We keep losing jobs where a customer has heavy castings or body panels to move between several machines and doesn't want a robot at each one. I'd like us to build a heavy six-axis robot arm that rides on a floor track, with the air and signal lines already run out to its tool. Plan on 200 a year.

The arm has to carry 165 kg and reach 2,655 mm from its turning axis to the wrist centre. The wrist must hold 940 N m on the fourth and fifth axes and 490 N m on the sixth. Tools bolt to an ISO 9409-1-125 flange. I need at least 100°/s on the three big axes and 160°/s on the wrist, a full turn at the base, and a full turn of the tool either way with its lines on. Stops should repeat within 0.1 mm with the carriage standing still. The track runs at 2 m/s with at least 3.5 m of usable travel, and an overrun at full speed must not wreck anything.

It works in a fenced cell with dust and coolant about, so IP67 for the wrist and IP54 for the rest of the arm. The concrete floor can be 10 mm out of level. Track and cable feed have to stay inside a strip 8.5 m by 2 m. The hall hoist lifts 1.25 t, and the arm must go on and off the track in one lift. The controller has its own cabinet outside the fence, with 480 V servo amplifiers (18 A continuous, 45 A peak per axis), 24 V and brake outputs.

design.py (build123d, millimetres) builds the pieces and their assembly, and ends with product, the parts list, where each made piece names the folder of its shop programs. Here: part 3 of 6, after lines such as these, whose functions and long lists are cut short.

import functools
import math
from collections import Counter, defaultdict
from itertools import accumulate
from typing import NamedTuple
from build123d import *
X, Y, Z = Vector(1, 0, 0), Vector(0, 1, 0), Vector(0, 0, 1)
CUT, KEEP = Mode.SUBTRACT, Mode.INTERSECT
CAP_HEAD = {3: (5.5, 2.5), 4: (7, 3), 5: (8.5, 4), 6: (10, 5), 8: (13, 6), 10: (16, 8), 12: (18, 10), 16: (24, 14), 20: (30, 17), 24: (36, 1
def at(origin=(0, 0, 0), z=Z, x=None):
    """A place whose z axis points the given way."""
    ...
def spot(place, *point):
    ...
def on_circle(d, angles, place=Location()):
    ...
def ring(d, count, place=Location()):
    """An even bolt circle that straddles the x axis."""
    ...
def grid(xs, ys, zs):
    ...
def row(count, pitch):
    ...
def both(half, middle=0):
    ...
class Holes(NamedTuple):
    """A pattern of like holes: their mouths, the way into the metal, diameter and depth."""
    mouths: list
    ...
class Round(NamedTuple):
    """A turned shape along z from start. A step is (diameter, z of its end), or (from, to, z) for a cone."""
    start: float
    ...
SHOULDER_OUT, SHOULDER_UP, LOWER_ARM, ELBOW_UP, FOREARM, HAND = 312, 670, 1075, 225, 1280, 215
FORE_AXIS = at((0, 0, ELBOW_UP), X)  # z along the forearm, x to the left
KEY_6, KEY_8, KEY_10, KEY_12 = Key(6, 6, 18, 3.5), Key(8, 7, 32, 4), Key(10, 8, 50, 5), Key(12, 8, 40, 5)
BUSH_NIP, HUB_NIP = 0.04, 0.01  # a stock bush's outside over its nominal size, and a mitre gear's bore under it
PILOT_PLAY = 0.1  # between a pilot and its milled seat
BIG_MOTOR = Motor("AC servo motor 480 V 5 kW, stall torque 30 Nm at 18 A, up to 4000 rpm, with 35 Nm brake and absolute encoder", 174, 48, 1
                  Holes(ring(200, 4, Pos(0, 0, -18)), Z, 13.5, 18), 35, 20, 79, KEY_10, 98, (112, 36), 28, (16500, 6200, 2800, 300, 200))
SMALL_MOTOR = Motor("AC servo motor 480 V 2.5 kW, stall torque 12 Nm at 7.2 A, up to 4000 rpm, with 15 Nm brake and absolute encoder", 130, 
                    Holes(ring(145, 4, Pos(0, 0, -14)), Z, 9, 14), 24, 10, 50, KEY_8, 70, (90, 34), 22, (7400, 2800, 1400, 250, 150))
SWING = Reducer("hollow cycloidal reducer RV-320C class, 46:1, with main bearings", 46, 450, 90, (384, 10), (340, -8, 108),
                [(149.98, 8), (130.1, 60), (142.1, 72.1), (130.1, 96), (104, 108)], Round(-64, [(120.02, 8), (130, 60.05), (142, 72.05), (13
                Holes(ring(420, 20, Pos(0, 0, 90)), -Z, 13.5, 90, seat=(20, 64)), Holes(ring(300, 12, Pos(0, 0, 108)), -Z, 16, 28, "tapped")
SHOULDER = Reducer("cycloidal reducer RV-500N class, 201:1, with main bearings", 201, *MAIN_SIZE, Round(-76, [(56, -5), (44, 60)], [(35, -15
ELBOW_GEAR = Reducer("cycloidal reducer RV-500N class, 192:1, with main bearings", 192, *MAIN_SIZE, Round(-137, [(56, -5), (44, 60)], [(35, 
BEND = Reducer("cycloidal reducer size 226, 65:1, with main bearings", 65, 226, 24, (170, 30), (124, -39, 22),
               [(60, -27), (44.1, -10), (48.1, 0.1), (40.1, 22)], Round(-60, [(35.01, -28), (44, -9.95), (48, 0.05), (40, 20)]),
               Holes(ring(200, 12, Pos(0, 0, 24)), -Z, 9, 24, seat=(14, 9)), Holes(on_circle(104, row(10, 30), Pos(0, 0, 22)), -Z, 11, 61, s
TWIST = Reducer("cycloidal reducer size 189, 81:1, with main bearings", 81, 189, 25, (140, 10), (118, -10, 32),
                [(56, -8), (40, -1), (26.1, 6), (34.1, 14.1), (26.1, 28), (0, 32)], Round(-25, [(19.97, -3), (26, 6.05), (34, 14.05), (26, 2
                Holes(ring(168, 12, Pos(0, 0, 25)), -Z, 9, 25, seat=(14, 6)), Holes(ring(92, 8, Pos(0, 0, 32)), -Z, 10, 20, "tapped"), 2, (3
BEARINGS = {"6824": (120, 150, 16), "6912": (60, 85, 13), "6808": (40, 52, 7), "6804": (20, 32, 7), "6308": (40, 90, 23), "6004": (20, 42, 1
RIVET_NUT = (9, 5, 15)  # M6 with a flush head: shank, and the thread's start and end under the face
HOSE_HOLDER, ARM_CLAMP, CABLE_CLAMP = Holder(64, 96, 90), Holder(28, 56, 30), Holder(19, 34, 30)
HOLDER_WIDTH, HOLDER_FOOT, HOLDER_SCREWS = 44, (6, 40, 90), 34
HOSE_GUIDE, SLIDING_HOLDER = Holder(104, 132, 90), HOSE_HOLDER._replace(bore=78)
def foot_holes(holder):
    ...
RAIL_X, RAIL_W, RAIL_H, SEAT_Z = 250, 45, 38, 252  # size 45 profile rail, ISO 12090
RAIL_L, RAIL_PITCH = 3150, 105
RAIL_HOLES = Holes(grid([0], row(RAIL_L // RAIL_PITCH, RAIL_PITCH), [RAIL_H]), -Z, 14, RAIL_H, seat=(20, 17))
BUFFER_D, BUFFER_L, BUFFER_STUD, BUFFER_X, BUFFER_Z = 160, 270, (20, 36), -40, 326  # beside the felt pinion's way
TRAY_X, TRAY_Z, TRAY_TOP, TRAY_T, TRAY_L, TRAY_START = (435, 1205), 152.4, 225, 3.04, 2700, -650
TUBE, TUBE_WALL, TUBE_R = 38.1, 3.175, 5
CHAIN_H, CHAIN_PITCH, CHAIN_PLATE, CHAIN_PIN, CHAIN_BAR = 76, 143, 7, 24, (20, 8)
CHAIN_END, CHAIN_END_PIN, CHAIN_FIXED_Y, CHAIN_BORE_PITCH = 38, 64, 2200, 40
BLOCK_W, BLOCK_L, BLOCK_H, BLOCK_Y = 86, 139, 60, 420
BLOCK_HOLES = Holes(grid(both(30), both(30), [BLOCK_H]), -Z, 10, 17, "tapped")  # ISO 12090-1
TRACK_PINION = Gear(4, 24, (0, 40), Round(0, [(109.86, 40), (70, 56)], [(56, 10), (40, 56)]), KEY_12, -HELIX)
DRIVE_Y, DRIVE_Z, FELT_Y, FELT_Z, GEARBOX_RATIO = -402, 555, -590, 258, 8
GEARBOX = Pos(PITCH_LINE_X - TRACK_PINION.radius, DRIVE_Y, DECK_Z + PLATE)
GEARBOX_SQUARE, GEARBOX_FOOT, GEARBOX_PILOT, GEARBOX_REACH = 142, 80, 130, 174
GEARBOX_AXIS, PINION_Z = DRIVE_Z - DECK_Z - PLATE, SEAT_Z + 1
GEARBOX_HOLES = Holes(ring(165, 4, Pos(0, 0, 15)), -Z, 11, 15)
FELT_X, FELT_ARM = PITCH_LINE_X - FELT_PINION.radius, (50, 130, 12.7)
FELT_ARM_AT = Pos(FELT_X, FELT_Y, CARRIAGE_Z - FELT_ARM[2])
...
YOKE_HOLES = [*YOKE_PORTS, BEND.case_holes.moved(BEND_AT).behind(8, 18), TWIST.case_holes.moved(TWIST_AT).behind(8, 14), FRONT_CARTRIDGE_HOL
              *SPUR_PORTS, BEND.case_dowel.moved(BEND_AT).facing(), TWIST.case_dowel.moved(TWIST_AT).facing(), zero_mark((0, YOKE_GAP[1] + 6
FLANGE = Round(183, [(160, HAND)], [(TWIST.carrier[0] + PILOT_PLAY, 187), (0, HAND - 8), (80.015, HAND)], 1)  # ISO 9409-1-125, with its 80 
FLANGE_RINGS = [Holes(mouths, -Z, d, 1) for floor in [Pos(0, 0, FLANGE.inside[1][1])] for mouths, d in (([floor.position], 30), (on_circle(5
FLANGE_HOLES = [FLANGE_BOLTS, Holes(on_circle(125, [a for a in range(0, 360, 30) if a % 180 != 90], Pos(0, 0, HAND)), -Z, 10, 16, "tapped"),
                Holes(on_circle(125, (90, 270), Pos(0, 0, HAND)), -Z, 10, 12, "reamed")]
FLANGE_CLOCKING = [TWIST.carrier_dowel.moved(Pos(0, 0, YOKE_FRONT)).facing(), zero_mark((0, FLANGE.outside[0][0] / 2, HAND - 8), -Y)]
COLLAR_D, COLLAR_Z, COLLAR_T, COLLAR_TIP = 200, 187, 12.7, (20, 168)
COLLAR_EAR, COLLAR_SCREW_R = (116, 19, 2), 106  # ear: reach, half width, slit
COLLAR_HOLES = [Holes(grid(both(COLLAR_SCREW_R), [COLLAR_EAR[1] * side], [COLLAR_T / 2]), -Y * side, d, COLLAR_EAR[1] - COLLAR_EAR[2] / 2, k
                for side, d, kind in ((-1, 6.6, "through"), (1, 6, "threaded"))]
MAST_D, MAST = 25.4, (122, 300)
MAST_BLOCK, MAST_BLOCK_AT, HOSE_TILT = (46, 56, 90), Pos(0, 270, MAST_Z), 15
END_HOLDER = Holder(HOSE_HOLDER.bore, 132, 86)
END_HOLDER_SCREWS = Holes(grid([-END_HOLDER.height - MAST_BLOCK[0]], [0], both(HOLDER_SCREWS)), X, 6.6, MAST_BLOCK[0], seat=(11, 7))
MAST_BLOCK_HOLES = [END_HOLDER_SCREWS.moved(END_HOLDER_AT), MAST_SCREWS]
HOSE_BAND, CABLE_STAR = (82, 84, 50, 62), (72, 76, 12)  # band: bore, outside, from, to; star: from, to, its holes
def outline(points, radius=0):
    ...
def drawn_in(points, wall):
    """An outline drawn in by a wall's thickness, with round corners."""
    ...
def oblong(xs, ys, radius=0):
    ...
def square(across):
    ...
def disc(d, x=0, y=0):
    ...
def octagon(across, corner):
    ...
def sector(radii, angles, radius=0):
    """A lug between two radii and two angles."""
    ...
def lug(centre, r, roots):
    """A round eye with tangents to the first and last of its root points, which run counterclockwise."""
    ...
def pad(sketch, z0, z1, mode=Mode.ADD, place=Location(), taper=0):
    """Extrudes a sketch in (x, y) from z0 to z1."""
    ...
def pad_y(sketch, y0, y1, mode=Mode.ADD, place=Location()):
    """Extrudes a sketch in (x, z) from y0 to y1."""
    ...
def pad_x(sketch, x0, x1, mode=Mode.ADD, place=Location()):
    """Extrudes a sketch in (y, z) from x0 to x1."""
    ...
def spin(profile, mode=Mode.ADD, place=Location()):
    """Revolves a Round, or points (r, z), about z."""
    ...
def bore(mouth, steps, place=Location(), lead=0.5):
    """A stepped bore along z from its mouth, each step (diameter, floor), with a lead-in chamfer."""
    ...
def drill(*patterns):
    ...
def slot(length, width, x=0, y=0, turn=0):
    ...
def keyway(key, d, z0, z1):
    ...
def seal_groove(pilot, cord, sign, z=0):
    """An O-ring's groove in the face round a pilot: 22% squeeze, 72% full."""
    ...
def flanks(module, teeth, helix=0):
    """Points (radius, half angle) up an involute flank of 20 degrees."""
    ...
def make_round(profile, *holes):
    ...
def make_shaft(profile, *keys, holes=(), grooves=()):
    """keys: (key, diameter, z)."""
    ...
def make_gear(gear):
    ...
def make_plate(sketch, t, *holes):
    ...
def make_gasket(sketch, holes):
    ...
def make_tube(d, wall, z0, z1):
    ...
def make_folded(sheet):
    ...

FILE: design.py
def make_service_side():
    half, top, corner = SERVICE_SIZE[0] / 2 - TRAY_T, SERVICE_SIZE[2] - TRAY_T, SERVICE_BOX.radius + 0.5
    return make_plate(oblong(both(half), (SERVICE_BOX.corners[0][1], top), corner), TRAY_T)


def make_service_floor():
    floor = oblong(both(SERVICE_SIZE[0] / 2 - TRAY_T), both(SERVICE_SIZE[1] / 2 - TRAY_T - 0.5), 4)
    return make_plate(floor - disc(OILER_OUTLET[0] + 2), SERVICE_FLOOR, *SERVICE_FLOOR_HOLES)


def make_service_plate():
    ports = [disc(d, *point) for d, point in zip((MOTOR_GLAND[0] + 0.5, BULKHEAD_BORE), SERVICE_PORTS)]
    return make_plate(oblong(both(SERVICE_PLATE[0] / 2), both(SERVICE_PLATE[1] / 2), 4) - ports, SERVICE_PLATE[2])


# ================================================================ base
def base_box():
    lean = BASE_BOX[1] * math.tan(math.radians(BASE_DRAFT))
    return outline([(-BASE_BOX[0] / 2 - lean, 0), (BASE_BOX[0] / 2 + lean, 0), (BASE_BOX[0] / 2, BASE_BOX[1]), (-BASE_BOX[0] / 2, BASE_BOX[1])])


def base_skin():
    with BuildPart() as piece:
        pad(oblong(both(BASE_HALF), both(BASE_HALF), 16), 0, BASE_FOOT, taper=BASE_DRAFT)
        spin(BASE_CONE)
        pad(oblong(both(BASE_HALF), both(BASE_HALF), 16), 0, BASE_TOP + 1, KEEP, taper=BASE_DRAFT)
        for corner in range(45, 360, 90):
            pad_y(outline(BASE_FACET), -150, 150, CUT, Rot(0, 0, corner))
        pad_x(base_box(), BASE_BACK, -150)
        pad(oblong((200, DRAIN_BOSS[0]), both(DRAIN_BOSS[1] / 2), 4), *DRAIN_BOSS[2], place=DRAIN_AT, taper=BASE_DRAFT)
    return piece.part


def base_room():
    with BuildPart() as piece:
        spin(BASE_ROOM)
        pad_x(oblong(both(BASE_MOUTH[0] / 2), BASE_MOUTH[1:], 6), BASE_BACK - 2 * STOCK, -150)
    return piece.part


def make_base():
    with BuildPart() as piece:
        add(base_skin())
        add(base_room(), mode=CUT)
        bore(BASE_TOP, BASE_BORES)
        drill(BASE_TOOLING, *BASE_HOLES)
    return piece.part


def make_cable_pipe():
    return make_shaft(PIPE, holes=[PIPE_HOLES], grooves=[PIPE_GROOVE])


SOCKET_HOLES = [Holes(grid(both(SOCKET_WIDTHS[2] / 2), both(size[2] / 2), [5]), -Z, 4.5, 5) for size in SOCKET_SIZES]
BATTERY_HOLES = Holes(grid(both(BATTERY_BOX[0] / 2 + 7), [0], [5]), -Z, 4.5, 5)
BATTERY_LID_HOLES = Holes([Vector(0, 0, 10)], -Z, 4.5, 5)
SOCKETS, BATTERY = [Pos(*p, PANEL[2]) for p in SOCKET_AT], Pos(*BATTERY_AT, PANEL[2])
BOARD_PLACE = at((*BOARD_AT, -BOARD_LIFT), -Z, -X)
PANEL_THREADS = [*[holes.moved(place).behind(4, PANEL[2], "threaded") for holes, place in zip(SOCKET_HOLES, SOCKETS)], BATTERY_HOLES.moved(BATTERY).behind(4, PANEL[2], "threaded"),
                 Holes([spot(BOARD_PLACE, p.X, p.Y, -BOARD_LIFT) for p in BOARD_HOLES.mouths], Z, 3, PANEL[2], "threaded")]


def make_connector_panel():
    with BuildPart() as piece:
        with BuildSketch():
            RectangleRounded(PANEL[0], PANEL[1], 5)
            for point, size in zip(SOCKET_AT, SOCKET_SIZES):
                with Locations(point):
                    RectangleRounded(SOCKET_WIDTHS[1], size[1], 2, mode=CUT)
            with Locations(BATTERY_AT):
                RectangleRounded(BATTERY_BOX[0] + 1, BATTERY_BOX[0] + 1, 4, mode=CUT)
            with Locations(*UNION_AT, LINE_SOCKET_AT):
                Circle(BULKHEAD_BORE / 2, mode=CUT)
        extrude(amount=PANEL[2])
        drill(PANEL_HOLES, *PANEL_THREADS)
    return piece.part


def make_panel_gasket():
    mouth = oblong(both(BASE_MOUTH[0] / 2), [z - PANEL_AT.position.Z for z in BASE_MOUTH[1:]], 6)
    return make_gasket(oblong(both(PANEL[0] / 2), both(PANEL[1] / 2), 5) - mouth, PANEL_HOLES)


def encoder_nets(axis):
    return ["+5V", "0V", f"{axis}_RD", f"{axis}_XRD", "BACKUP", "SCREEN"]


def make_encoder_board():
    return make_plate(oblong(both(BOARD[0] / 2), both(BOARD[1] / 2)), BOARD[2], BOARD_HOLES)


# ================================================================ turntable
def cheek_outline():
    return lug((TRUNNION.X, TRUNNION.Z), CHEEK_R, CHEEK_FOOT)


def turntable_rooms():
    """The cored pockets over the reducer, and the hollows of pedestal and cradle."""
    with BuildPart() as pockets:
        spin(TABLE_ROOM)
        for rib in TABLE_RIBS:
            pad(oblong(*rib), 0, PIPE_TOP, CUT)
    with BuildPart() as hollow:
        loft([Pos(0, 0, z) * drawn_in(corners, PEDESTAL_WALL) for z, corners in PEDESTAL], ruled=True)
        spin(PEDESTAL_FLOOR, CUT)
        pad(disc(SHOULDER.d + 2 * PEDESTAL_WALL), -200, 200, CUT, SHOULDER_AXIS)
    with BuildPart() as cradle:
        pad(oblong(*CRADLE_ROOM, 20) - disc(2 * (TABLE[3][0] + CRADLE_WALL)), CRADLE_Z[0] + CRADLE_WALL, CRADLE_Z[1] - CRADLE_WALL)
        for point in CRADLE_CORE_HOLES:
            pad(disc(60, *point), CRADLE_Z[0], CRADLE_Z[0] + CRADLE_WALL)
    return [pockets.part, hollow.part, cradle.part]


def turntable_casting():
    with BuildPart() as piece:
        spin(TABLE)
        pad(outline(TABLE_PAD, 18), PIPE_TOP, 340, taper=-2)
        loft([Pos(0, 0, z) * outline(corners, 12) for z, corners in PEDESTAL], ruled=True)
        spin(UPRIGHT, place=SHOULDER_AXIS)
        pad(oblong(*NOSE_RIB[:2], 8), *NOSE_RIB[2])
        for xs, ys in SIDE_PADS:
            pad(oblong(xs, ys, 14), *SIDE_PAD_Z, taper=5)
        for angle in SHOULDER_STOPS:
            across = [math.copysign(1, angle) * (y - STOP_Y) for y in STOP_LUG[1]]
            pad(oblong([r - STOP_R for r in STOP_LUG[0]], sorted(across), 8), -STOP_LUG[2], 0, place=stop_face(angle))
        pad(outline(CRADLE, 12), *CRADLE_Z)
        for side in (-1, 1):
            pad_y(cheek_outline(), *sorted(BALANCER_Y + side * y for y in (CHEEK_IN + 6, CHEEK_OUT - 4)))
            pad_y(disc(2 * CHEEK_R - 12, TRUNNION.X, TRUNNION.Z), *sorted(BALANCER_Y + side * y for y in (CHEEK_IN, CHEEK_OUT)))
        y, z, w, h = PEDESTAL_WINDOW
        add(turntable_rooms(), mode=CUT)
        pad_x(oblong(both(w / 2, y), both(h / 2, z), 12), 250, 380, CUT)
        pad(disc(PINION_ROOM), 0, PIPE_TOP - TABLE_Z, CUT, SWING_MOTOR_AT)
        pad(disc(INPUT_ROOM), SHOULDER_MOTOR_Y, UPRIGHT_Y, CUT, SHOULDER_AXIS)
        pad(disc(UPRIGHT_ROOM[0]), UPRIGHT_ROOM[1], UPRIGHT_Y, CUT, SHOULDER_AXIS)
        bore(PIPE_TOP, [(TABLE_BORES[-1][0] - 2 * STOCK, TABLE_Z)], lead=STOCK + 2)
    return piece.part


def make_turntable():
    with BuildPart() as piece:
        add(turntable_casting())
        bore(TABLE_Z, TABLE_BORES)
        bore(0, [(BIG_MOTOR.pilot + PILOT_PLAY, PILOT_DEPTH)], SWING_MOTOR_AT)
        bore(UPRIGHT_Y, UPRIGHT_BORES, SHOULDER_AXIS)
        bore(SHOULDER_MOTOR_Y, [(BIG_MOTOR.pilot + PILOT_PLAY, SHOULDER_MOTOR_Y + PILOT_DEPTH)], SHOULDER_AXIS)
        drill(TABLE_TOOLING, SHOULDER_GREASE, *TABLE_HOLES)
    return piece.part


def make_cable_mast():
    return make_folded(CABLE_MAST)


def make_centre_gear():
    return make_gear(CENTRE_GEAR)


def make_swing_pinion():
    return make_gear(SWING_PINION)


# ================================================================ balancer
def can_casting(inside):
    with BuildPart() as piece:
        spin(CAN._replace(inside=[], edge=0))
        for side in (-1, 1):
            spin([(0, 108), (CAN_BOSS[0] / 2, 108), (CAN_BOSS[1] / 2, CAN_BOSS_FACE), (0, CAN_BOSS_FACE)], place=at(z=X * side))
        spin([(0, CAN.start), *CAN._replace(inside=inside).side(-1), (0, CAN.end)], CUT)
    return piece.part


def make_balancer_can():
    with BuildPart() as piece:
        add(can_casting(CAN.inside))
        drill(*CAN_BORES, *CAN_HOLES)
    return piece.part


def make_balancer_cap():
    return make_round(CAN_CAP._replace(edge=0), CAN_CAP_HOLES, JACKING_HOLE)


def make_piston():
    return make_round(PISTON)


def make_balancer_rod():
    return make_round(Round(0, [(ROD_D, ROD_L)], edge=0), *ROD_HOLES)


def eye_outline():
    return lug((0, 0), EYE_D / 2, [(-EYE_REACH, EYE_SHANK / 2), (-EYE_REACH, -EYE_SHANK / 2)])


def make_rod_eye():
    with BuildPart() as piece:
        pad(eye_outline(), *both(EYE_W / 2))
        bore(EYE_W / 2, [(EYE_BUSH[1], -EYE_W / 2)])
        drill(EYE_HOLE)
    return piece.part


def make_outer_spring():
    return make_tube(OUTER_SPRING[1], OUTER_SPRING[0], 0, SPRING_FITTED)


def make_inner_spring():
    return make_tube(INNER_SPRING[1], INNER_SPRING[0], 0, SPRING_FITTED)


def make_trunnion_pin():
    return make_round(TRUNNION_PIN, TRUNNION_HOLES)


def make_arm_pin():
    return make_round(ARM_PIN, ARM_PIN_HOLES)


# ================================================================ lower arm
def arm_side(inset):
    """The lower arm from the side, drawn in by inset."""
    front, rear = [(x - inset, z) for x, z in ARM_FRONT], [(x + inset, z) for x, z in ARM_REAR]
    with BuildSketch() as sketch:
        with BuildLine():
            Spline(*front, tangents=[(0, 1), (0, 1)])
            ThreePointArc(front[-1], (0, LOWER_ARM + HEAD_R - inset), rear[-1])
            Spline(*rear[::-1], tangents=[(0, -1), (0, -1)])
            ThreePointArc(rear[0], (0, inset - HUB_R), front[0])
        make_face()
    return sketch.face()


def arm_front(inset):
    """The lower arm from the front, drawn in by inset."""
    inner, outer = [(y + inset, z) for y, z in ARM_INNER], [(y - inset, z + inset / 4) for y, z in ARM_OUTER]
    with BuildSketch() as sketch:
        with BuildLine():
            Spline(*inner, tangents=[(0, 1), (0, 1)])
            Polyline(inner[-1], (inner[-1][0], outer[-1][1]), outer[-1])
            FilletPolyline(*outer, radius=70)
            Polyline(outer[0], (inner[0][0], outer[0][1]), inner[0])
        make_face()
    return sketch.face()


def arm_body(inset, edge):
    """The arm's beam: its side view, drafted toward the outer face, cut to its front view, with round edges."""
    ys = (HUB_FACE - 10, ARM_OUT + 10)
    with BuildPart() as piece:
        loft([at((0, y, 0), -Y) * arm_side(inset + (y - HUB_FACE) * math.tan(math.radians(ARM_DRAFT))) for y in ys], ruled=True)
        pad_x(arm_front(inset), -2 * HUB_R, 2 * HUB_R, KEEP)
        faces = piece.faces()
        normals = {e: [f.normal_at(e @ 0.5) for f in faces if e in f.edges()] for e in piece.edges()}
        fillet([e for e, (a, b) in normals.items() if a.dot(b) < 0.7], edge)
    return piece.part


def fork_outline():
    return lug((CRANK_PIN.X, CRANK_PIN.Z), FORK_R, FORK_ROOT)


def lower_arm_skin():
    with BuildPart() as piece:
        add(arm_body(0, ARM_EDGE))
        spin([(0, 150), (HEAD_R + 9, 150), (HEAD_R + 6, HEAD_FACE - 24), (HEAD_R - 5, HEAD_FACE + STOCK), (0, HEAD_FACE + STOCK)], CUT, HEAD_AXIS)
        pad_x(outline([(150, -150), (HEAD_FACE + STOCK, -100), (HEAD_FACE + STOCK, 200), (150, 200)]), *both(HUB_R), CUT, Pos(0, 0, LOWER_ARM))
        for z, face in ((0, HUB_FACE), (LOWER_ARM, HEAD_FACE), (LOWER_ARM, ARM_OUT - 10)):
            pad_y(disc(HUB_RING + 20, 0, z), face, face + 10)
        pad_y(fork_outline(), *both(FORK_HALF, BALANCER_Y))
        pad_y(sector(ARM_LUG, [90 - a for a in ARM_LUG_ANGLES], 8), ARM_LUG_Y, ARM_INNER[0][0] + 10)
        block = sector(ELBOW_BLOCK, ELBOW_BLOCK_ANGLES, 6) - [Rot(0, 0, angle) * oblong((0, 300), both(STOP_PAD[2])) for angle in ELBOW_BLOCK_ANGLES]
        pad_y(Pos(0, LOWER_ARM) * block, ELBOW_BLOCK_Y, ARM_INNER[-1][0] + 2)
        for mouth in HARNESS_RAIL_HOLES.mouths:
            spin([(0, 318), (22, 318), (18, ARM_OUT), (0, ARM_OUT)], place=at((mouth.X, 0, mouth.Z), Y))
        for top in ARM_BOSSES:
            spin([(0, -42), (16, -42), (14, -3), (11, 0), (0, 0)], place=at(top, Y))
    return piece.part


def lower_arm_room():
    with BuildPart() as piece:
        add(arm_body(ARM_WALL, 6))
        pad(disc(1000), ARM_ROOM_TOP, 2 * LOWER_ARM, CUT)
        pad_y(disc(HUB_RING), 0, ARM_OUT, CUT)
        for mouth in HARNESS_RAIL_HOLES.mouths:
            pad_y(disc(30, mouth.X, mouth.Z), 308, ARM_OUT, CUT)
        for x, z in ARM_WINDOWS:
            pad_y(disc(ARM_WINDOW_D, x, z), 280, ARM_OUT + 40)
    return piece.part


def lower_arm_casting():
    with BuildPart() as piece:
        add(lower_arm_skin())
        add(lower_arm_room(), mode=CUT)
        pad_y(oblong((-320, -100), both(150)) - slot(4 * HUB_R, 2 * HUB_R, 0, HUB_R, 90), *both(FORK_GAP / 2, BALANCER_Y), CUT)
        pad_y(disc(HUB_ROOM[0]), 0, HUB_ROOM[1], CUT)
        pad_y(disc(HUB_GROOVE[1]) - disc(HUB_GROOVE[0]), HUB_GROOVE[2], ARM_OUT, CUT)
        pad_y(disc(HUB_GROOVE[0] + 2), ARM_GREASE[0].mouths[0].Y, ARM_OUT, CUT)
        pad_y(disc(HEAD_RECESS[0], 0, LOWER_ARM), HEAD_RECESS[1], ARM_OUT, CUT)
        pad_y(disc(HUB_ROOM[0], 0, LOWER_ARM), HEAD_FACE, HEAD_FACE + 3 * SPIGOT, CUT)
    return piece.part

def make_lower_arm():
    with BuildPart() as piece:
        add(lower_arm_casting())
        bore(HUB_FACE, [(SHOULDER.carrier[0] + PILOT_PLAY, HUB_FACE + SPIGOT)], at(z=Y))
        bore(HEAD_FACE, [(ELBOW_GEAR.carrier[0] + PILOT_PLAY, HEAD_FACE + SPIGOT)], HEAD_AXIS)
        drill(*ARM_GREASE, *ARM_HOLES)
    return piece.part


HARNESS_RAIL_AT = at((0, RAIL_FACE, 0), -Y)
HARNESS_RAIL_THREADS = [foot_holes(holder).moved(HARNESS_RAIL_AT.inverse() * place).behind(6, HARNESS_RAIL_T, "threaded")
                        for holder, places in ((ARM_CLAMP, ARM_CLAMPS), (HOSE_HOLDER, ARM_HOLDERS)) for place in places]


def make_harness_rail():
    return make_plate(outline(HARNESS_RAIL, 8), HARNESS_RAIL_T, HARNESS_RAIL_HOLES.moved(HARNESS_RAIL_AT.inverse()), *HARNESS_RAIL_THREADS)


# ================================================================ elbow and forearm
def arched(points, start, inset=0):
    """The half section of a round body whose side is an arc through three points (r, z); it is straight back to start."""
    arc = [(r - inset, z) for r, z in points]
    with BuildSketch() as sketch:
        with BuildLine():
            ThreePointArc(*arc)
            Polyline(*dict.fromkeys([arc[-1], (0, arc[-1][1]), (0, start), (arc[0][0], start), arc[0]]))
        make_face()
    return at(z=-Y) * sketch.face()


def elbow_web(inset=0):
    """The web, or with inset its hollow, which is open to the back."""
    with BuildPart() as piece:
        loft([Pos(0, 0, z) * oblong((x0 - 3 * inset, x1 - inset), (y0 + inset, y1 - inset), ELBOW_EDGE - inset / 2) for z, (x0, x1), (y0, y1) in ELBOW_WEB])
    return piece.part


def elbow_bell(inset=0):
    with BuildPart() as piece:
        revolve(at(z=Y, x=-X) * arched(ELBOW_BELL, ELBOW_BELL[0][1], inset), Axis.Y)
        pad_y(oblong(both(200), (ELBOW_DECK - inset, 200)), 0, ELBOW_RING[1], CUT)
    return piece.part


def gear_case(section, span, inset=0):
    with BuildPart() as piece:
        pad(section, *span)
        revolve(arched(GEARCASE_NOSE, 0, inset), Axis.Z, mode=KEEP)
    return FORE_AXIS * piece.part


def elbow_skin():
    with BuildPart() as piece:
        add(elbow_web())
        pad_y(lug(*ELBOW_SHOULDER), ELBOW_RING[1] + 1, ELBOW_SEAT - 2)
        spin(ELBOW_SWEEP, CUT, at(z=Y, x=-X))
        add(elbow_bell())
        pad_y(square(BIG_MOTOR.square + 2), ELBOW_MOTOR_Y, ELBOW_ROOM[0])
        pad_y(oblong(ELBOW_APRON[0], ELBOW_APRON[2], 12), *ELBOW_APRON[1])
        spin([(0, ELBOW_RING[1]), (ELBOW_RING[0] / 2 - 5, ELBOW_RING[1]), (ELBOW_RING[0] / 2 - 1, ELBOW_RING[1] + 4),
              (ELBOW_RING[0] / 2, ELBOW_SEAT), (0, ELBOW_SEAT)], place=at(z=Y))
        add(gear_case(outline(GEARCASE, 22), (GEARCASE_X[0] + WRIST_MOTOR_BOSS[1], GEARCASE_X[1] - 16)))
        for place in WRIST_MOTORS:
            pad(square(WRIST_MOTOR_BOSS[0]), 0, 2 * WRIST_MOTOR_BOSS[1], place=place)
        pad(disc(FORE_FLANGE + 2), GEARCASE_X[1] - 34, GEARCASE_X[1], place=FORE_AXIS)
        pad_y(sector(ELBOW_LUG, ELBOW_LUG_ANGLES, 6), *ELBOW_LUG_Y)
        pad_y(oblong(ELBOW_STEP[0], ELBOW_STEP[2], 6), *ELBOW_STEP[1])
        spin([(0, -1), (13, -1), (12, 14), (0, 24)], place=Pos(*ELBOW_BOSS, ELBOW_WEB[0][0]))
        pad_x(oblong(*GEARCASE_EAR[1:], 10), *GEARCASE_EAR[0])
        pad(oblong(*RETURN_PAD[::-1], 10), ELBOW_UP + GEARCASE[3][1] - 4, ELBOW_UP + RETURN_PAD_TOP)
    return piece.part


def elbow_rooms():
    """J3's grease room, the open pocket beside its motor, and the gear case's room."""
    ys, zs = ELBOW_POCKET
    with BuildPart() as grease:
        add([elbow_bell(ELBOW_WALL), elbow_web(ELBOW_WALL)])
        pad_y(outline([(-200, -200), (0, -200), (0, zs[0]), (220, zs[0]), (220, zs[1]), (GEARCASE_ROOM[0], zs[1]),
                       (GEARCASE_X[0], ELBOW_DECK - ELBOW_WALL - 1), (-200, ELBOW_DECK - ELBOW_WALL - 1)]), *ELBOW_ROOM, KEEP)
    with BuildPart() as pocket:
        add(elbow_web(ELBOW_WALL))
        pad_x(oblong(ys, zs, 10), 0, GEARCASE_X[1], KEEP)
    return [grease.part, pocket.part, gear_case(drawn_in(GEARCASE, GEARCASE_WALL), GEARCASE_ROOM, GEARCASE_WALL + 3)]


def elbow_casting():
    with BuildPart() as piece:
        add(elbow_skin())
        add(elbow_rooms(), mode=CUT)
        bore(ELBOW_SEAT, [(170, ELBOW_ROOM[0]), (INPUT_ROOM, ELBOW_MOTOR_Y)], at(z=Y), lead=0)
        pad(disc(160), GEARCASE_ROOM[0], GEARCASE_X[1], CUT, FORE_AXIS)
        for centre, pinion in zip(on_circle(2 * WRIST_CENTRES, WRIST_MOTOR_ANGLES), WRIST_PINIONS):
            pad(disc(pinion.blank.outside[-1][0] + 6, centre.X, centre.Y), GEARCASE_X[0], GEARCASE_ROOM[1] + 3, CUT, FORE_AXIS)
    return piece.part


def make_elbow_housing():
    with BuildPart() as piece:
        add(elbow_casting())
        bore(ELBOW_SEAT, [(ELBOW_GEAR.pilot[0] + PILOT_PLAY, ELBOW_SEAT - ELBOW_GEAR.pilot[1] - 2)], at(z=Y))
        bore(ELBOW_MOTOR_Y, [(BIG_MOTOR.pilot + PILOT_PLAY, ELBOW_MOTOR_Y + PILOT_DEPTH)], at(z=Y))
        bore(GEARCASE_X[1], [(FORE_SPIGOT, FORE_TUBE.start - FORE_SEAL[2])], FORE_AXIS)
        for place in WRIST_MOTORS:
            bore(0, [(SMALL_MOTOR.pilot + PILOT_PLAY, PILOT_DEPTH)], place)
        drill(*ELBOW_HOLES)
    return piece.part


def junction_outline():
    return oblong(both(JUNCTION[0] / 2), both(JUNCTION[1] / 2), 4)


def junction_room():
    return oblong(both(JUNCTION[0] / 2 - JUNCTION_WALL), both(JUNCTION[1] / 2 - JUNCTION_END), 10)


def make_junction_box():
    with BuildPart() as piece:
        pad(junction_outline(), 0, JUNCTION[2])
        pad(junction_room(), JUNCTION_WALL, JUNCTION[2], CUT)
        drill(*JUNCTION_HOLES)
    return piece.part


def make_junction_lid():
    return make_plate(junction_outline() - disc(BULKHEAD_BORE, GLAND_AT.position.X, GLAND_AT.position.Y), LID_T, LID_HOLES.moved(Pos(0, 0, -LID_Z)))


def make_junction_gasket():
    return make_gasket(junction_outline() - junction_room(), LID_HOLES)


def make_bulkhead_plate():
    with BuildPart() as piece:
        pad(outline(BULKHEAD, 4), 0, BULKHEAD_T)
        for k, port in enumerate(BULKHEAD_PORTS):
            pad(disc(BULKHEAD_BORE if k < 2 else 26, *port), 0, BULKHEAD_T, CUT)
        pad(disc(BULKHEAD_WINDOW[2], *BULKHEAD_WINDOW[:2]), 0, BULKHEAD_T, CUT)
        drill(BULKHEAD_HOLES)
    return piece.part


def forearm_casting():
    cored = FORE_TUBE._replace(inside=[*FORE_TUBE.inside[1:-2], (FORE_TUBE.inside[-2][0], FORE_TUBE.end)], edge=0)
    with BuildPart() as piece:
        spin(cored._replace(inside=[]))
        for side in (-1, 1):
            pad(oblong(both(FORE_PAD[0] / 2), FORE_PAD[1:], 16), FORE_PAD_X, 60, place=at(z=X * side, x=Y * side), taper=-12)
        pad(oblong(both(BELLY[0] / 2), BELLY[1:], 16), BELLY_Y, 60, place=at(z=-Y), taper=-12)
        spin([(0, cored.start), *cored.side(-1), (0, cored.end)], CUT)
        pad_x(oblong(both(FORE_HOLLOW / 2), (FORE_PAD[1] + 8, FORE_PAD[2] - 8), 10), -50, FORE_PAD_WALL - FORE_PAD_X, CUT)
        pad_y(oblong(both(FORE_HOLLOW / 2), (BELLY[1] + 8, BELLY[2] - 8), 10), -50, FORE_PAD_WALL - BELLY_Y, CUT)
        for side, rib in zip((-1, 1), FORE_RIBS):
            pad_x(oblong(both(rib / 2), both(195, sum(BOX_SPAN) / 2), 8), side * FORE_RIB_X, side * (FORE_PAD_X - 10))
    return piece.part


def make_forearm():
    with BuildPart() as piece:
        add(forearm_casting())
        bore(FORE_TUBE.start, FORE_TUBE.inside[:1])
        bore(FORE_TUBE.end, [(FORE_TUBE.inside[-1][0], FORE_TUBE.inside[-2][-1])])
        bore(ROLL_WALL, [(ROLL_SEAL[1], ROLL_WALL - ROLL_SEAL[2])])
        drill(FORE_TOOLING, *FORE_HOLES)
    return piece.part


def make_j4_pinion():
    return make_gear(WRIST_PINIONS[0])


def make_j5_pinion():
    return make_gear(WRIST_PINIONS[1])


def make_j6_pinion():
    return make_gear(WRIST_PINIONS[2])


def make_motor_washer():
    return make_round(MOTOR_WASHER)


def make_j4_gear():
    return make_gear(SHAFT_GEARS[0])


def make_j5_gear():
    return make_gear(SHAFT_GEARS[1])


def make_j6_gear():
    return make_gear(SHAFT_GEARS[2])


def make_outer_tube():
    return make_tube(*OUTER_TUBE)


def make_middle_tube():
    return make_tube(*MIDDLE_TUBE)


def make_middle_sleeve():
    return make_round(MIDDLE_SLEEVE)


def make_outer_rear_stub():
    return make_shaft(OUTER_REAR, *OUTER_REAR_KEYS)


def make_outer_front_stub():
    return make_shaft(OUTER_FRONT, *OUTER_FRONT_KEYS)


def make_middle_rear_stub():
    return make_shaft(MIDDLE_REAR, *MIDDLE_REAR_KEYS)


def make_middle_front_stub():
    return make_shaft(MIDDLE_FRONT, *MIDDLE_FRONT_KEYS, grooves=[MIDDLE_GROOVE])


def make_inner_shaft():
    d, z0, z1 = INNER_SHAFT
    return make_shaft(Round(z0, [(d, z1)], edge=0), *INNER_KEYS)


def make_hose_box():
    return make_folded(HOSE_BOX)


def make_hose_box_side():
    width, top = BOX_NOTCH
    notch = slot(2 * (top - BOX_FOOT), width, BOX_FOOT, (HOSE_BRACKET_AT * FORE_HOLDER_AT).position.Z)
    return make_plate(oblong((BOX_FOOT - 4, BOX_TOP - TRAY_T - 0.5), BOX_SPAN, 2) - notch, TRAY_T, BOX_SIDE_HOLES)


def make_hose_box_end():
    return make_plate(oblong(*BOX_END, HOSE_BOX.radius + 1) - disc(FORE_TUBE.outside[4][0] + 3), BOX_END_T, BOX_END_HOLES)


def make_coupler_plate():
    return make_plate(oblong(*COUPLER_PLATE, 2) - [disc(BULKHEAD_BORE, *port) for port in COUPLER_PORTS], COUPLER_T)


def make_return_channel():
    return make_folded(RETURN_CHANNEL)


def make_spring_plate():
    return make_plate(oblong(*RETURN_PLATE, RETURN_CHANNEL.radius + 1), RETURN_PLATE_T, RETURN_ROD_SCREWS)


def make_rod_plate():
    return make_plate(oblong(*RETURN_PLATE, RETURN_CHANNEL.radius + 1), RETURN_PLATE_T, RETURN_ROD_SCREWS, ROD_PLATE_HOLES)


def make_return_rod():
    return make_round(Round(0, [(RETURN_ROD_D, RETURN_ROD_L)], edge=0), *RETURN_ROD_HOLES)


def make_return_spring():
    return make_tube(RETURN_SPRING[1], RETURN_SPRING[0], 0, RETURN_FITTED)


def slider_outline():
    return oblong(both(SLIDER[0] / 2), both(SLIDER[2] / 2), 3)


def make_hose_slider():
    with BuildPart() as piece:
        pad_y(slider_outline(), SLIDER_TOP - SLIDER[1], SLIDER_TOP)
        drill(SLIDER_BORES, SLIDER_HOLES)
    return piece.part


GUIDE_BAR_HOLES = foot_holes(HOSE_GUIDE).moved(GUIDE_BAR_AT.inverse() * GUIDE_AT).behind(6, GUIDE_BAR_T, "threaded")


def make_guide_bar():
    """Bridges the channel under the front guide; its rear edge ends the slider's stroke."""
    return make_plate(oblong(GUIDE_BAR, both(RETURN_HALF), 4), GUIDE_BAR_T, GUIDE_BAR_HOLES)


def make_sleeve_bracket():
    return make_folded(SLEEVE_BRACKET)


def make_hose_bracket():
    return make_folded(HOSE_BRACKET)


# ================================================================ wrist
def wrist_casting():
    (x0, z0), (x1, z1) = NECK_FLARE
    with BuildPart() as piece:
        pad_y(outline([(x0, -z0), (x1, -z1), (0, -z1), (0, z1), (x1, z1), (x0, z0)]) + disc(2 * NOSE_R), *NECK_Y)
        fillet([e for e in piece.edges().filter_by(Axis.Y) if x0 + 1 < e.center().X < -1], 30)
        spin([(0, WRIST_FACE), (WRIST_FLANGE[0] / 2, WRIST_FACE), (WRIST_FLANGE[0] / 2, WRIST_FLANGE[1] - 4), (WRIST_FLANGE[0] / 2 - 4, WRIST_FLANGE[1]),
              (0, WRIST_FLANGE[1])], place=at(z=X))
        pad_x(disc(NECK_BORE), WRIST_FACE, 0, CUT)
        pad_y(disc(NECK_BORE - 1), NECK_Y[0], 36, CUT)
    return piece.part


def make_wrist_housing():
    with BuildPart() as piece:
        add(wrist_casting())
        bore(WRIST_FACE, ROLL_BORES, at(z=X))
        bore(NECK_Y[0], [(BEND.carrier[0] + PILOT_PLAY, BEND_SEAT - BEND.carrier[1])], at(z=Y))
        bore(NECK_Y[1], [(CARTRIDGE_D, 30)], at(z=Y))
        drill(*WRIST_HOLES)
    return piece.part


def yoke_sweep():
    """The room that the neck takes as the yoke tilts from end to end."""
    edge = [Vector(x, -NECK_HALF - SWEEP_GAP).rotate(Axis.Z, 180 - SWEEP) for x in (0, 300)]
    apex = (NECK_HALF + SWEEP_GAP) / math.sin(math.radians(180 - SWEEP))
    return outline([(apex, 0), (edge[1].X, edge[1].Y), (-200, edge[1].Y), (-200, -edge[1].Y), (edge[1].X, -edge[1].Y)]) + disc(2 * NOSE_R + 8)


def side_case(radius):
    return slot(CROSS_X + 2 * radius, 2 * radius, CROSS_X / 2)


def yoke_casting():
    with BuildPart() as piece:
        pad_x(oblong(*YOKE_WEB[1:], 14), *YOKE_WEB[0])
        spin(YOKE_NOSE, place=at(z=X))
        pad_y(yoke_sweep(), *YOKE_GAP, CUT)
        pad_y(disc(BEND.d), BEND_SEAT, YOKE_GAP[0])
        pad_y(side_case(SIDE_R), YOKE_GAP[1], YOKE_SIDE)
        pad_x(disc(TWIST.d + 5), YOKE_FRONT, HAND, CUT)
        pad_y(side_case(SPUR_ROOM_R), SPUR_FLOOR, YOKE_SIDE, CUT)
        pad_y(disc(CARTRIDGE_D - 2 * STOCK, CROSS_X), -24, FRONT_BORES[1][1] + 1, CUT)
        pad_x(disc(CARTRIDGE_D + 3), CROSS_X + 6, YOKE_FRONT, CUT)
    return piece.part


def make_yoke():
    with BuildPart() as piece:
        add(yoke_casting())
        bore(BEND_SEAT, [(BEND.pilot[0] + PILOT_PLAY, YOKE_GAP[0])], CROSS_AXES[0])
        bore(SPUR_FLOOR, CENTRE_BORES, CROSS_AXES[0])
        bore(SPUR_FLOOR, FRONT_BORES, CROSS_AXES[1])
        bore(YOKE_FRONT, [TWIST_BORE], at(z=X))
        drill(*YOKE_HOLES)
    return piece.part


def make_centre_cartridge():
    return make_shaft(CENTRE_CARTRIDGE, holes=[CENTRE_CARTRIDGE_HOLES], grooves=CENTRE_GROOVES)


def make_front_cartridge():
    return make_round(FRONT_CARTRIDGE, FRONT_CARTRIDGE_HOLES)


def make_cross_shaft():
    return make_shaft(CROSS_SHAFT, *CROSS_SHAFT_KEYS, grooves=[CROSS_GROOVE])


def make_cross_spacer():
    return make_round(CROSS_SPACER)


def make_wrist_spur():
    return make_gear(WRIST_SPUR)


SIDE_COVER_AT = at((0, SIDE_COVER_Y + SIDE_COVER_T, 0), -Y)


def make_side_cover():
    return make_plate(side_case(SIDE_R), SIDE_COVER_T, SIDE_COVER_HOLES.moved(SIDE_COVER_AT.inverse()))


def make_side_gasket():
    return make_gasket(side_case(SIDE_R) - side_case(SPUR_ROOM_R), SIDE_COVER_HOLES.moved(SIDE_COVER_AT.inverse()))


def make_round_cover():
    return make_round(ROUND_COVER, ROUND_COVER_HOLES)


def make_tool_flange():
    return make_round(FLANGE, *FLANGE_HOLES, *FLANGE_RINGS, *FLANGE_CLOCKING)


def collar_half(side):
    half, reach = COLLAR_TIP
    whole = lug((0, 0), COLLAR_D / 2, [(half, reach), (-half, reach)]) + oblong(both(COLLAR_EAR[0]), both(COLLAR_EAR[1]), 3) - disc(FLANGE.outside[0][0])
    return whole - oblong(both(reach), sorted((side * COLLAR_EAR[2] / 2, -side * 2 * reach)))


def make_hose_collar():
    return make_plate(collar_half(1), COLLAR_T, COLLAR_HOLES[1])


def make_collar_cap():
    return make_plate(collar_half(-1), COLLAR_T, COLLAR_HOLES[0])


def make_hose_mast():
    return make_round(Round(MAST[0], [(MAST_D, MAST[1])], edge=0))


def make_mast_block():
    with BuildPart() as piece:
        Box(*MAST_BLOCK)
        pad_y(disc(MAST_D + 0.1), *both(MAST_BLOCK[1] / 2), CUT)
        drill(*MAST_BLOCK_HOLES)
    return piece.part


# ================================================================ bought parts
def hexagon(across):
    with BuildSketch() as sketch:
        RegularPolygon(across / 2, 6, major_radius=False)
    return sketch.face()


@functools.cache
def make_screw(d, length):
    head, key = CAP_HEAD[d]
    with BuildPart() as piece:
        spin([(0, -length), (d / 2, -length), (d / 2, 0), (head / 2, 0), (head / 2, 0.9 * d), (0.44 * head, d), (0, d)])
        pad(hexagon(key), 0.45 * d, d, CUT)
    return piece.part


@functools.cache
def make_set_screw(d, length):
    with BuildPart() as piece:
        spin([(0, -length), (d / 2 - 0.5, -length), (d / 2, 0.5 - length), (d / 2, 0), (0, 0)])
        pad(hexagon(d / 2), -0.39 * length, 0, CUT)
    return piece.part


def make_rivet_nut():
    d, start, end = RIVET_NUT
    return make_round(Round(-end, [(d + 0.04, 0)], [(6, -start), (7, 0)], 0))


@functools.cache
def make_circlip(clip):
    eyes = oblong((0.4 * clip.floor, clip.outer / 2 + 1.5), both(0.2 * clip.shaft + 1), 1)
    return make_plate(disc(clip.outer) + eyes - disc(clip.floor) - oblong((0, clip.outer), both(1)), clip.t)


def make_ring(d, outside, width):
    return make_round(Round(0, [(outside, width)], [(d, width)], 0.25))


@functools.cache
def make_diamond_pin(d):
    land, waist = d / 8, 0.36 * d
    with BuildPart() as piece:
        spin(Round(0, [(d + 0.012, d), (d - 0.01, 2 * d - 1), (d - 0.01, d - 1.5, 2 * d)]))
        pad(disc(2 * d) - outline([(waist, 0), (land, d / 2), (-land, d / 2), (-waist, 0), (-land, -d / 2), (land, -d / 2)]), d, 2 * d, CUT)
    return piece.part


def make_stud(d, length):
    return make_round(Round(-length, [(d, 0)]))


def make_nut(d, across, height):
    return make_plate(hexagon(across) - disc(d), height)


@functools.cache
def make_key(key):
    with BuildPart() as piece:
        pad_x(slot(key.length, key.w, turn=90), -key.sunk, key.h - key.sunk)
    return piece.part


@functools.cache
def make_bearing_ring(name, outer):
    d, outside, width = BEARINGS[name]
    split, race = d + (outside - d) * 0.32, (outside - d) * 0.2
    if outer:
        return make_round(Round(0, [(outside, width)], [(split + 0.1, width / 3 - 0.03), (split + race + 0.06, 2 * width / 3 + 0.03), (split + 0.1, width)], 0.25))
    return make_round(Round(0, [(split, width / 3), (split + race, 2 * width / 3), (split, width)], [(d, width)], 0.25))


def o_ring_bore(pilot, cord):
    return round(pilot + 1 + 0.7 * cord)


@functools.cache
def make_o_ring(d, cord):
    with BuildPart() as piece:
        Torus((d + cord) / 2, cord / 2)
    return piece.part


def make_bush(d, outside, length, flange=0, thickness=0):
    return make_round(Round(-length, [(outside + BUSH_NIP, 0)] + [(flange, thickness)] * bool(flange), [(d, thickness)], 0.3))

def make_stator(motor):
    back = -motor.length
    with BuildPart() as piece:
        pad(octagon(motor.square, 6), -motor.flange, 0)
        pad(octagon(motor.square, motor.corner), back, -motor.flange)
        for z in (back + 52, -motor.flange - 22):
            pad(oblong(both(motor.square), both(motor.square)) - octagon(motor.square - 2, motor.corner), z, z + 1.5, CUT)
        spin(Round(0, [(motor.pilot, 5)]), place=Pos(0, 0, -0.5))
        pad_y(disc(motor.socket, 0, motor.power_at.Z), motor.power_at.Y, 0)
        seal_groove(motor.pilot, 3, -1)
        bore(5, [(motor.shaft + 7.06, -24), (motor.rotor + 2, back + 56), (25.06, back + 44), (motor.rotor + 10, back)], lead=0)
        drill(motor.holes)
    return piece.part


def shaft_hole(motor):
    return Holes([Vector(0, 0, motor.tip)], -Z, 8, 20, "tapped")


def make_rotor(motor):
    back = -motor.length
    steps = [(12, back), (25, back + 56.05), (40, back + 60), (motor.rotor, -28), (motor.shaft + 15, -24.05), (motor.shaft + 7, motor.shoulder), (motor.shaft, motor.tip)]
    return make_shaft(Round(back - 20, steps), (motor.key, motor.shaft, (motor.shoulder + motor.tip) / 2), holes=[shaft_hole(motor)])


def make_brake(motor):
    return make_round(Round(-motor.length, [(motor.rotor + 10, 6 - motor.length), (motor.rotor, 14 - motor.length), (motor.rotor + 10, 44 - motor.length)], [(26, 44 - motor.length)]))


def make_encoder(motor):
    return make_round(Round(-motor.length - 26, [(66, -motor.length)], [(0, -motor.length - 22), (12.4, -motor.length)]))


def make_motor_cap(motor):
    (across, height), back = motor.cap, -motor.length
    with BuildPart() as piece:
        pad(octagon(motor.square - 12, motor.corner - 3), back - 8, back)
        pad(octagon(across + 4, across * 0.29), back - 8, back - height, taper=6)
        fillet(piece.edges().group_by(Axis.Z)[0], 4)
        pad_y(disc(18, 0, motor.encoder_at.Z), motor.encoder_at.Y, 0)
        pad(disc(across - 12), back - height + 3, back, CUT)
    return piece.part


def main_bearing(reducer):
    """Where the case's rib runs between the carrier's two bearing rows: diameter, from, to."""
    return reducer.carrier[0] - 4, 2, reducer.flange / 3


def make_reducer_case(reducer, *holes):
    (pilot, length), (rib, z0, z1), d = reducer.pilot, main_bearing(reducer), reducer.carrier[0] + 0.1
    with BuildPart() as piece:
        spin(Round(-length, [(pilot, 0), (reducer.d, reducer.flange)], edge=1))
        bore(-length, [(d, z0), (rib + 0.1, z1), (d, reducer.flange)], lead=0)
        seal_groove(pilot, reducer.cord, 1)
        if reducer is BEND:
            seal_groove(pilot, reducer.cord, -1, reducer.flange)
        if reducer is SWING:
            pad(disc(reducer.d + 2) - disc(reducer.d - 14), 8, 42, CUT)
        drill(reducer.case_holes, reducer.case_dowel, reducer.mark, *holes)
    return piece.part


def make_reducer_carrier(reducer):
    (d, start, end), (rib, z0, z1) = reducer.carrier, main_bearing(reducer)
    with BuildPart() as piece:
        spin(Round(start, [(d, z0 - 0.05), (rib, z1 + 0.05), (d, end)], reducer.bore, 0))
        if reducer.seal:
            seal_groove(reducer.seal[0], reducer.cord, -math.copysign(1, reducer.seal[1]), reducer.seal[1])
        drill(reducer.carrier_holes, reducer.carrier_dowel)
        if reducer is SWING:
            drill(SWING_PASSAGE.moved(SWING_AT.inverse()))
    return piece.part


def make_socket_input(reducer, key):
    """A reducer's input that a keyed shaft goes into."""
    with BuildPart() as piece:
        spin(reducer.shaft)
        keyway(key, reducer.shaft.inside[0][0], reducer.shaft.start, reducer.shaft.inside[0][1])
    return piece.part


def make_mitre(gear):
    """Teeth on a 45 degree pitch cone, shaped as those of the spur gear on the back cone; their curve is left off"""
    r, root2 = gear.module * gear.teeth / 2, math.sqrt(2)
    flank = [(r + (q - r * root2) / root2, half * root2, r - (q - r * root2) / root2) for q, half in flanks(gear.module, gear.teeth * root2)]
    flank = [(flank[0][0] - 0.5, flank[0][1], flank[0][2] + 0.5), *flank[-4:]]
    tangent = [(q, q * a * 0.97, z) for q, a, z in flank]
    heel = Face(Wire.make_polygon([(x, -y, z) for x, y, z in tangent] + tangent[::-1]))
    toe, (root_r, root_z) = 1 - gear.face / (r * root2), (r - 1.25 * gear.module / root2, r + 1.25 * gear.module / root2)
    tooth = Solid.make_loft([heel.outer_wire(), Wire.make_polygon([Vector(v) * toe for v in [(x, -y, z) for x, y, z in tangent] + tangent[::-1]])], ruled=True)
    with BuildPart() as piece:
        spin([((gear.bore - HUB_NIP) / 2, gear.front), ((root_r + root_z) * toe - gear.front, gear.front), (root_r * toe, root_z * toe), (root_r, root_z), (root_r - 3, root_z + 3),
              (gear.hub / 2, root_z + 3), (gear.hub / 2, gear.back), ((gear.bore - HUB_NIP) / 2, gear.back)])
        with PolarLocations(0, gear.teeth):
            add(tooth)
        pad(disc(2 * r), 0, gear.nose, CUT)
        keyway(gear.key, gear.bore, 0, gear.back)
    return piece.part


def rail_section(play=0):
    half = [(RAIL_W / 2, -play), (RAIL_W / 2, 12), (16, 18), (16, 22), (RAIL_W / 2, 28), (RAIL_W / 2, 35), (20, RAIL_H + play)]
    return outline([(x + play, z) for x, z in half] + [(-x - play, z) for x, z in half[::-1]])


def make_rail():
    with BuildPart() as piece:
        pad_y(rail_section(), *both(RAIL_L / 2))
        drill(RAIL_HOLES)
    return piece.part


def make_guide_block():
    with BuildPart() as piece:
        pad_y(oblong(both(BLOCK_W / 2), (9.5, BLOCK_H), 2), *both(48.5))
        pad_y(oblong(both(BLOCK_W / 2 - 1), (10, BLOCK_H - 2), 5), *both(BLOCK_L / 2))
        pad_y(rail_section(0.05), *both(BLOCK_L), CUT)
        drill(BLOCK_HOLES._replace(kind="through"))
    return piece.part


def make_buffer():
    """240 mm of cellular polyurethane between a steel foot and a steel face."""
    return make_round(Round(-BUFFER_STUD[1], [(BUFFER_STUD[0], 0), (BUFFER_D, 10), (BUFFER_D - 4, BUFFER_L - 20), (BUFFER_D, BUFFER_L)]))


def make_rest_pad():
    w, h, _ = MOTOR_REST
    with BuildPart() as piece:
        pad(oblong(both(w / 2), both(h / 2), TUBE_R), 0, REST_PAD)
        pad(oblong(both(w / 2 - TUBE_WALL), both(h / 2 - TUBE_WALL), TUBE_R - TUBE_WALL), -12, 0)
    return piece.part


def make_stop_pad():
    with BuildPart() as piece:
        pad(oblong(both(STOP_PAD[0] / 2), both(STOP_PAD[1] / 2), 3), 0, STOP_PAD[2])
        pad(disc(8), -12, 0)
    return piece.part


PINION_TOP = PINION_Z + TRACK_PINION.blank.end - GEARBOX.position.Z
SHAFT_END = PINION_Z + 11 - GEARBOX.position.Z
TRACK_MOTOR_AT = at((-GEARBOX_REACH, 0, GEARBOX_AXIS), X, -Y)
GEARBOX_MOTOR_HOLES = BIG_MOTOR.holes.moved(TRACK_MOTOR_AT).behind(12, 22)
GEARBOX_SHAFT_HOLE = Holes([Vector(0, 0, SHAFT_END)], Z, 12, 28, "tapped")


def make_gearbox_foot():
    with BuildPart() as piece:
        pad(octagon(GEARBOX_SQUARE, 4), 0, GEARBOX_FOOT)
        for mouth in GEARBOX_HOLES.mouths:
            pad(oblong(both(22, mouth.X * 1.2), both(22, mouth.Y * 1.2), 9), mouth.Z, GEARBOX_FOOT, CUT)
        pad(disc(GEARBOX_PILOT), -12, 0)
        bore(-12, [(55.1, 20), (80.1, 50.1), (55.1, GEARBOX_FOOT)], lead=0)
        drill(GEARBOX_HOLES)
    return piece.part


def make_gearbox_body():
    half, top = GEARBOX_SQUARE / 2 - 4, GEARBOX_AXIS + 76
    with BuildPart() as piece:
        pad_y(outline([(-half + 10, GEARBOX_FOOT), (half, GEARBOX_FOOT), (half, top - 100), (-20, top), (-125, top), (-125, top - 152), (-half + 10, top - 152)]), -half, half)
        chamfer(piece.edges().filter_by(Axis.Y, reverse=True), 10)
        pad(octagon(182, 12), 0, 52, place=TRACK_MOTOR_AT)
        bore(0, [(BIG_MOTOR.pilot + PILOT_PLAY, 8), (60.1, 90), (76.1, 110.1), (60.1, GEARBOX_REACH + 30)], TRACK_MOTOR_AT)
        bore(GEARBOX_FOOT, [(55.1, GEARBOX_AXIS)], lead=0)
        drill(GEARBOX_MOTOR_HOLES)
    return piece.part


def make_gearbox_shaft():
    steps = [(40, PINION_TOP), (55, 20.05), (80, 50.05), (55, GEARBOX_AXIS - 30.5)]
    return make_shaft(Round(SHAFT_END, steps), (KEY_12, 40, (SHAFT_END + PINION_TOP) / 2), holes=[GEARBOX_SHAFT_HOLE])


def make_gearbox_input():
    with BuildPart() as piece:
        spin(Round(BIG_MOTOR.shoulder, [(60, 90.05), (76, 110.05), (60, GEARBOX_REACH + 28)], [(BIG_MOTOR.shaft, 82), (0, GEARBOX_REACH + 28)]))
        keyway(KEY_10, BIG_MOTOR.shaft, BIG_MOTOR.shoulder, 82)
    return piece.part


def make_felt_axle():
    low = FELT_Z - FELT_ARM_AT.position.Z
    return make_round(Round(low - 3.2, [(24, low - 0.2), (12, low + 30.2), (20, 0), (10, FELT_ARM[2]), (8, 40)], edge=0))


def make_oiler():
    with BuildPart() as piece:
        pad(oblong(both(52), both(30), 6), 0, 8)
        spin(Round(8, [(60, 40), (56, 96), (56, 30, 104), (FILLER_D, 120)]))
        pad(disc(OILER_OUTLET[0]), OILER_OUTLET[1], 0)
        drill(OILER_HOLES)
    return piece.part


def make_chain_link(chain, outer):
    """A link from its pin at the origin to the next along y; outer links carry the pins."""
    half = chain.width / 2 - (0 if outer else CHAIN_PLATE + 0.2)
    with BuildPart() as piece:
        for side in (-1, 1):
            pad_x(slot(CHAIN_PITCH + CHAIN_H - 2, CHAIN_H - 2, CHAIN_PITCH / 2), side * half, side * (half - CHAIN_PLATE))
            for y in (0, CHAIN_PITCH):
                pad_x(disc(CHAIN_PIN + 0.2 * (not outer), y), side * half, side * (half - 2 * CHAIN_PLATE), Mode.ADD if outer else CUT)
        for bar in grid(both(CHAIN_PITCH / 4, CHAIN_PITCH / 2), both(CHAIN_H / 2 - 6), [0]):
            pad_x(oblong(both(CHAIN_BAR[0] / 2, bar.X), both(CHAIN_BAR[1] / 2, bar.Y)), *both(half - 2))
    return piece.part


def make_chain_end(chain):
    half = chain.width / 2
    with BuildPart() as piece:
        pad(oblong(both(half), both(CHAIN_END / 2)), 0, CHAIN_H)
        for side in (-1, 1):
            pad_x(lug((CHAIN_END_PIN, CHAIN_H / 2), CHAIN_H / 2 - 1, [(0, CHAIN_H - 1), (0, 1)]), side * half, side * (half - CHAIN_PLATE))
            pad_x(disc(CHAIN_PIN, CHAIN_END_PIN, CHAIN_H / 2), side * half, side * (half - 2 * CHAIN_PLATE))
        for x, d in zip(row(len(chain.bores), CHAIN_BORE_PITCH), chain.bores):
            pad_y(disc(d, x, CHAIN_H / 2), *both(CHAIN_END), CUT)
        drill(chain_end_holes(chain))
    return piece.part


def chain_pins(chain, travel=0):
    """The pins (y, z) from the fixed end round the bend to the carriage."""
    start, low = CHAIN_FIXED_Y + CHAIN_END_PIN, TRAY_Z + TRAY_T + CHAIN_H / 2
    radius, straight = (chain.shelf + CHAIN_H / 2 - low) / 2, 800 + travel / 2

    def point(run):
        turn = min(max((run - straight) / radius, 0), math.pi)
        return start + min(run, straight) + radius * math.sin(turn) - max(run - straight - math.pi * radius, 0), low + radius - radius * math.cos(turn)
    for _ in range(6):
        run, pins = 0, [point(0)]
        while len(pins) <= chain.links:
            for _ in range(5):
                run += CHAIN_PITCH - math.dist(point(run), pins[-1])
            pins.append(point(run))
        straight += (SHELF_Y + CHAIN_END_PIN + travel - pins[-1][0]) / 2
    return pins


def chain_bends(chain, travel=0):
    """The angle at each pin, from one link to the next."""
    pins = chain_pins(chain, travel)
    headings = [0] + [abs(math.degrees(math.atan2(b[1] - a[1], b[0] - a[0]))) for a, b in zip(pins, pins[1:])]
    return [b - a for a, b in zip(headings, headings[1:])]


def make_holder(holder, boxy=False, sleeve=None):
    thick, wide, long = HOLDER_FOOT
    with BuildPart() as piece:
        if boxy:
            pad(oblong(both(holder.outer / 2), both(holder.outer / 2), 5), *both(HOLDER_WIDTH / 2))
        else:
            pad(disc(holder.outer), *both(HOLDER_WIDTH / 2))
            fillet(piece.edges().filter_by(GeomType.CIRCLE), 6)
        pad(oblong((1 - holder.height, 0), both(wide / 2 - 5)), *both(HOLDER_WIDTH / 2 - 7))
        pad_x(oblong(both(wide / 2), both(long / 2), 6), -holder.height, thick - holder.height)
        pad(disc(holder.bore), *both(long / 2), CUT)
        if sleeve:
            spin(sleeve)
            pad(disc(holder.bore + 2) - [disc(CABLE_STAR[2], p.X, p.Y) for p in [Vector(), *ring(32, 5)]], *CABLE_STAR[:2])
        drill(END_HOLDER_SCREWS.behind(6, thick, "threaded") if holder is END_HOLDER else foot_holes(holder))
    return piece.part
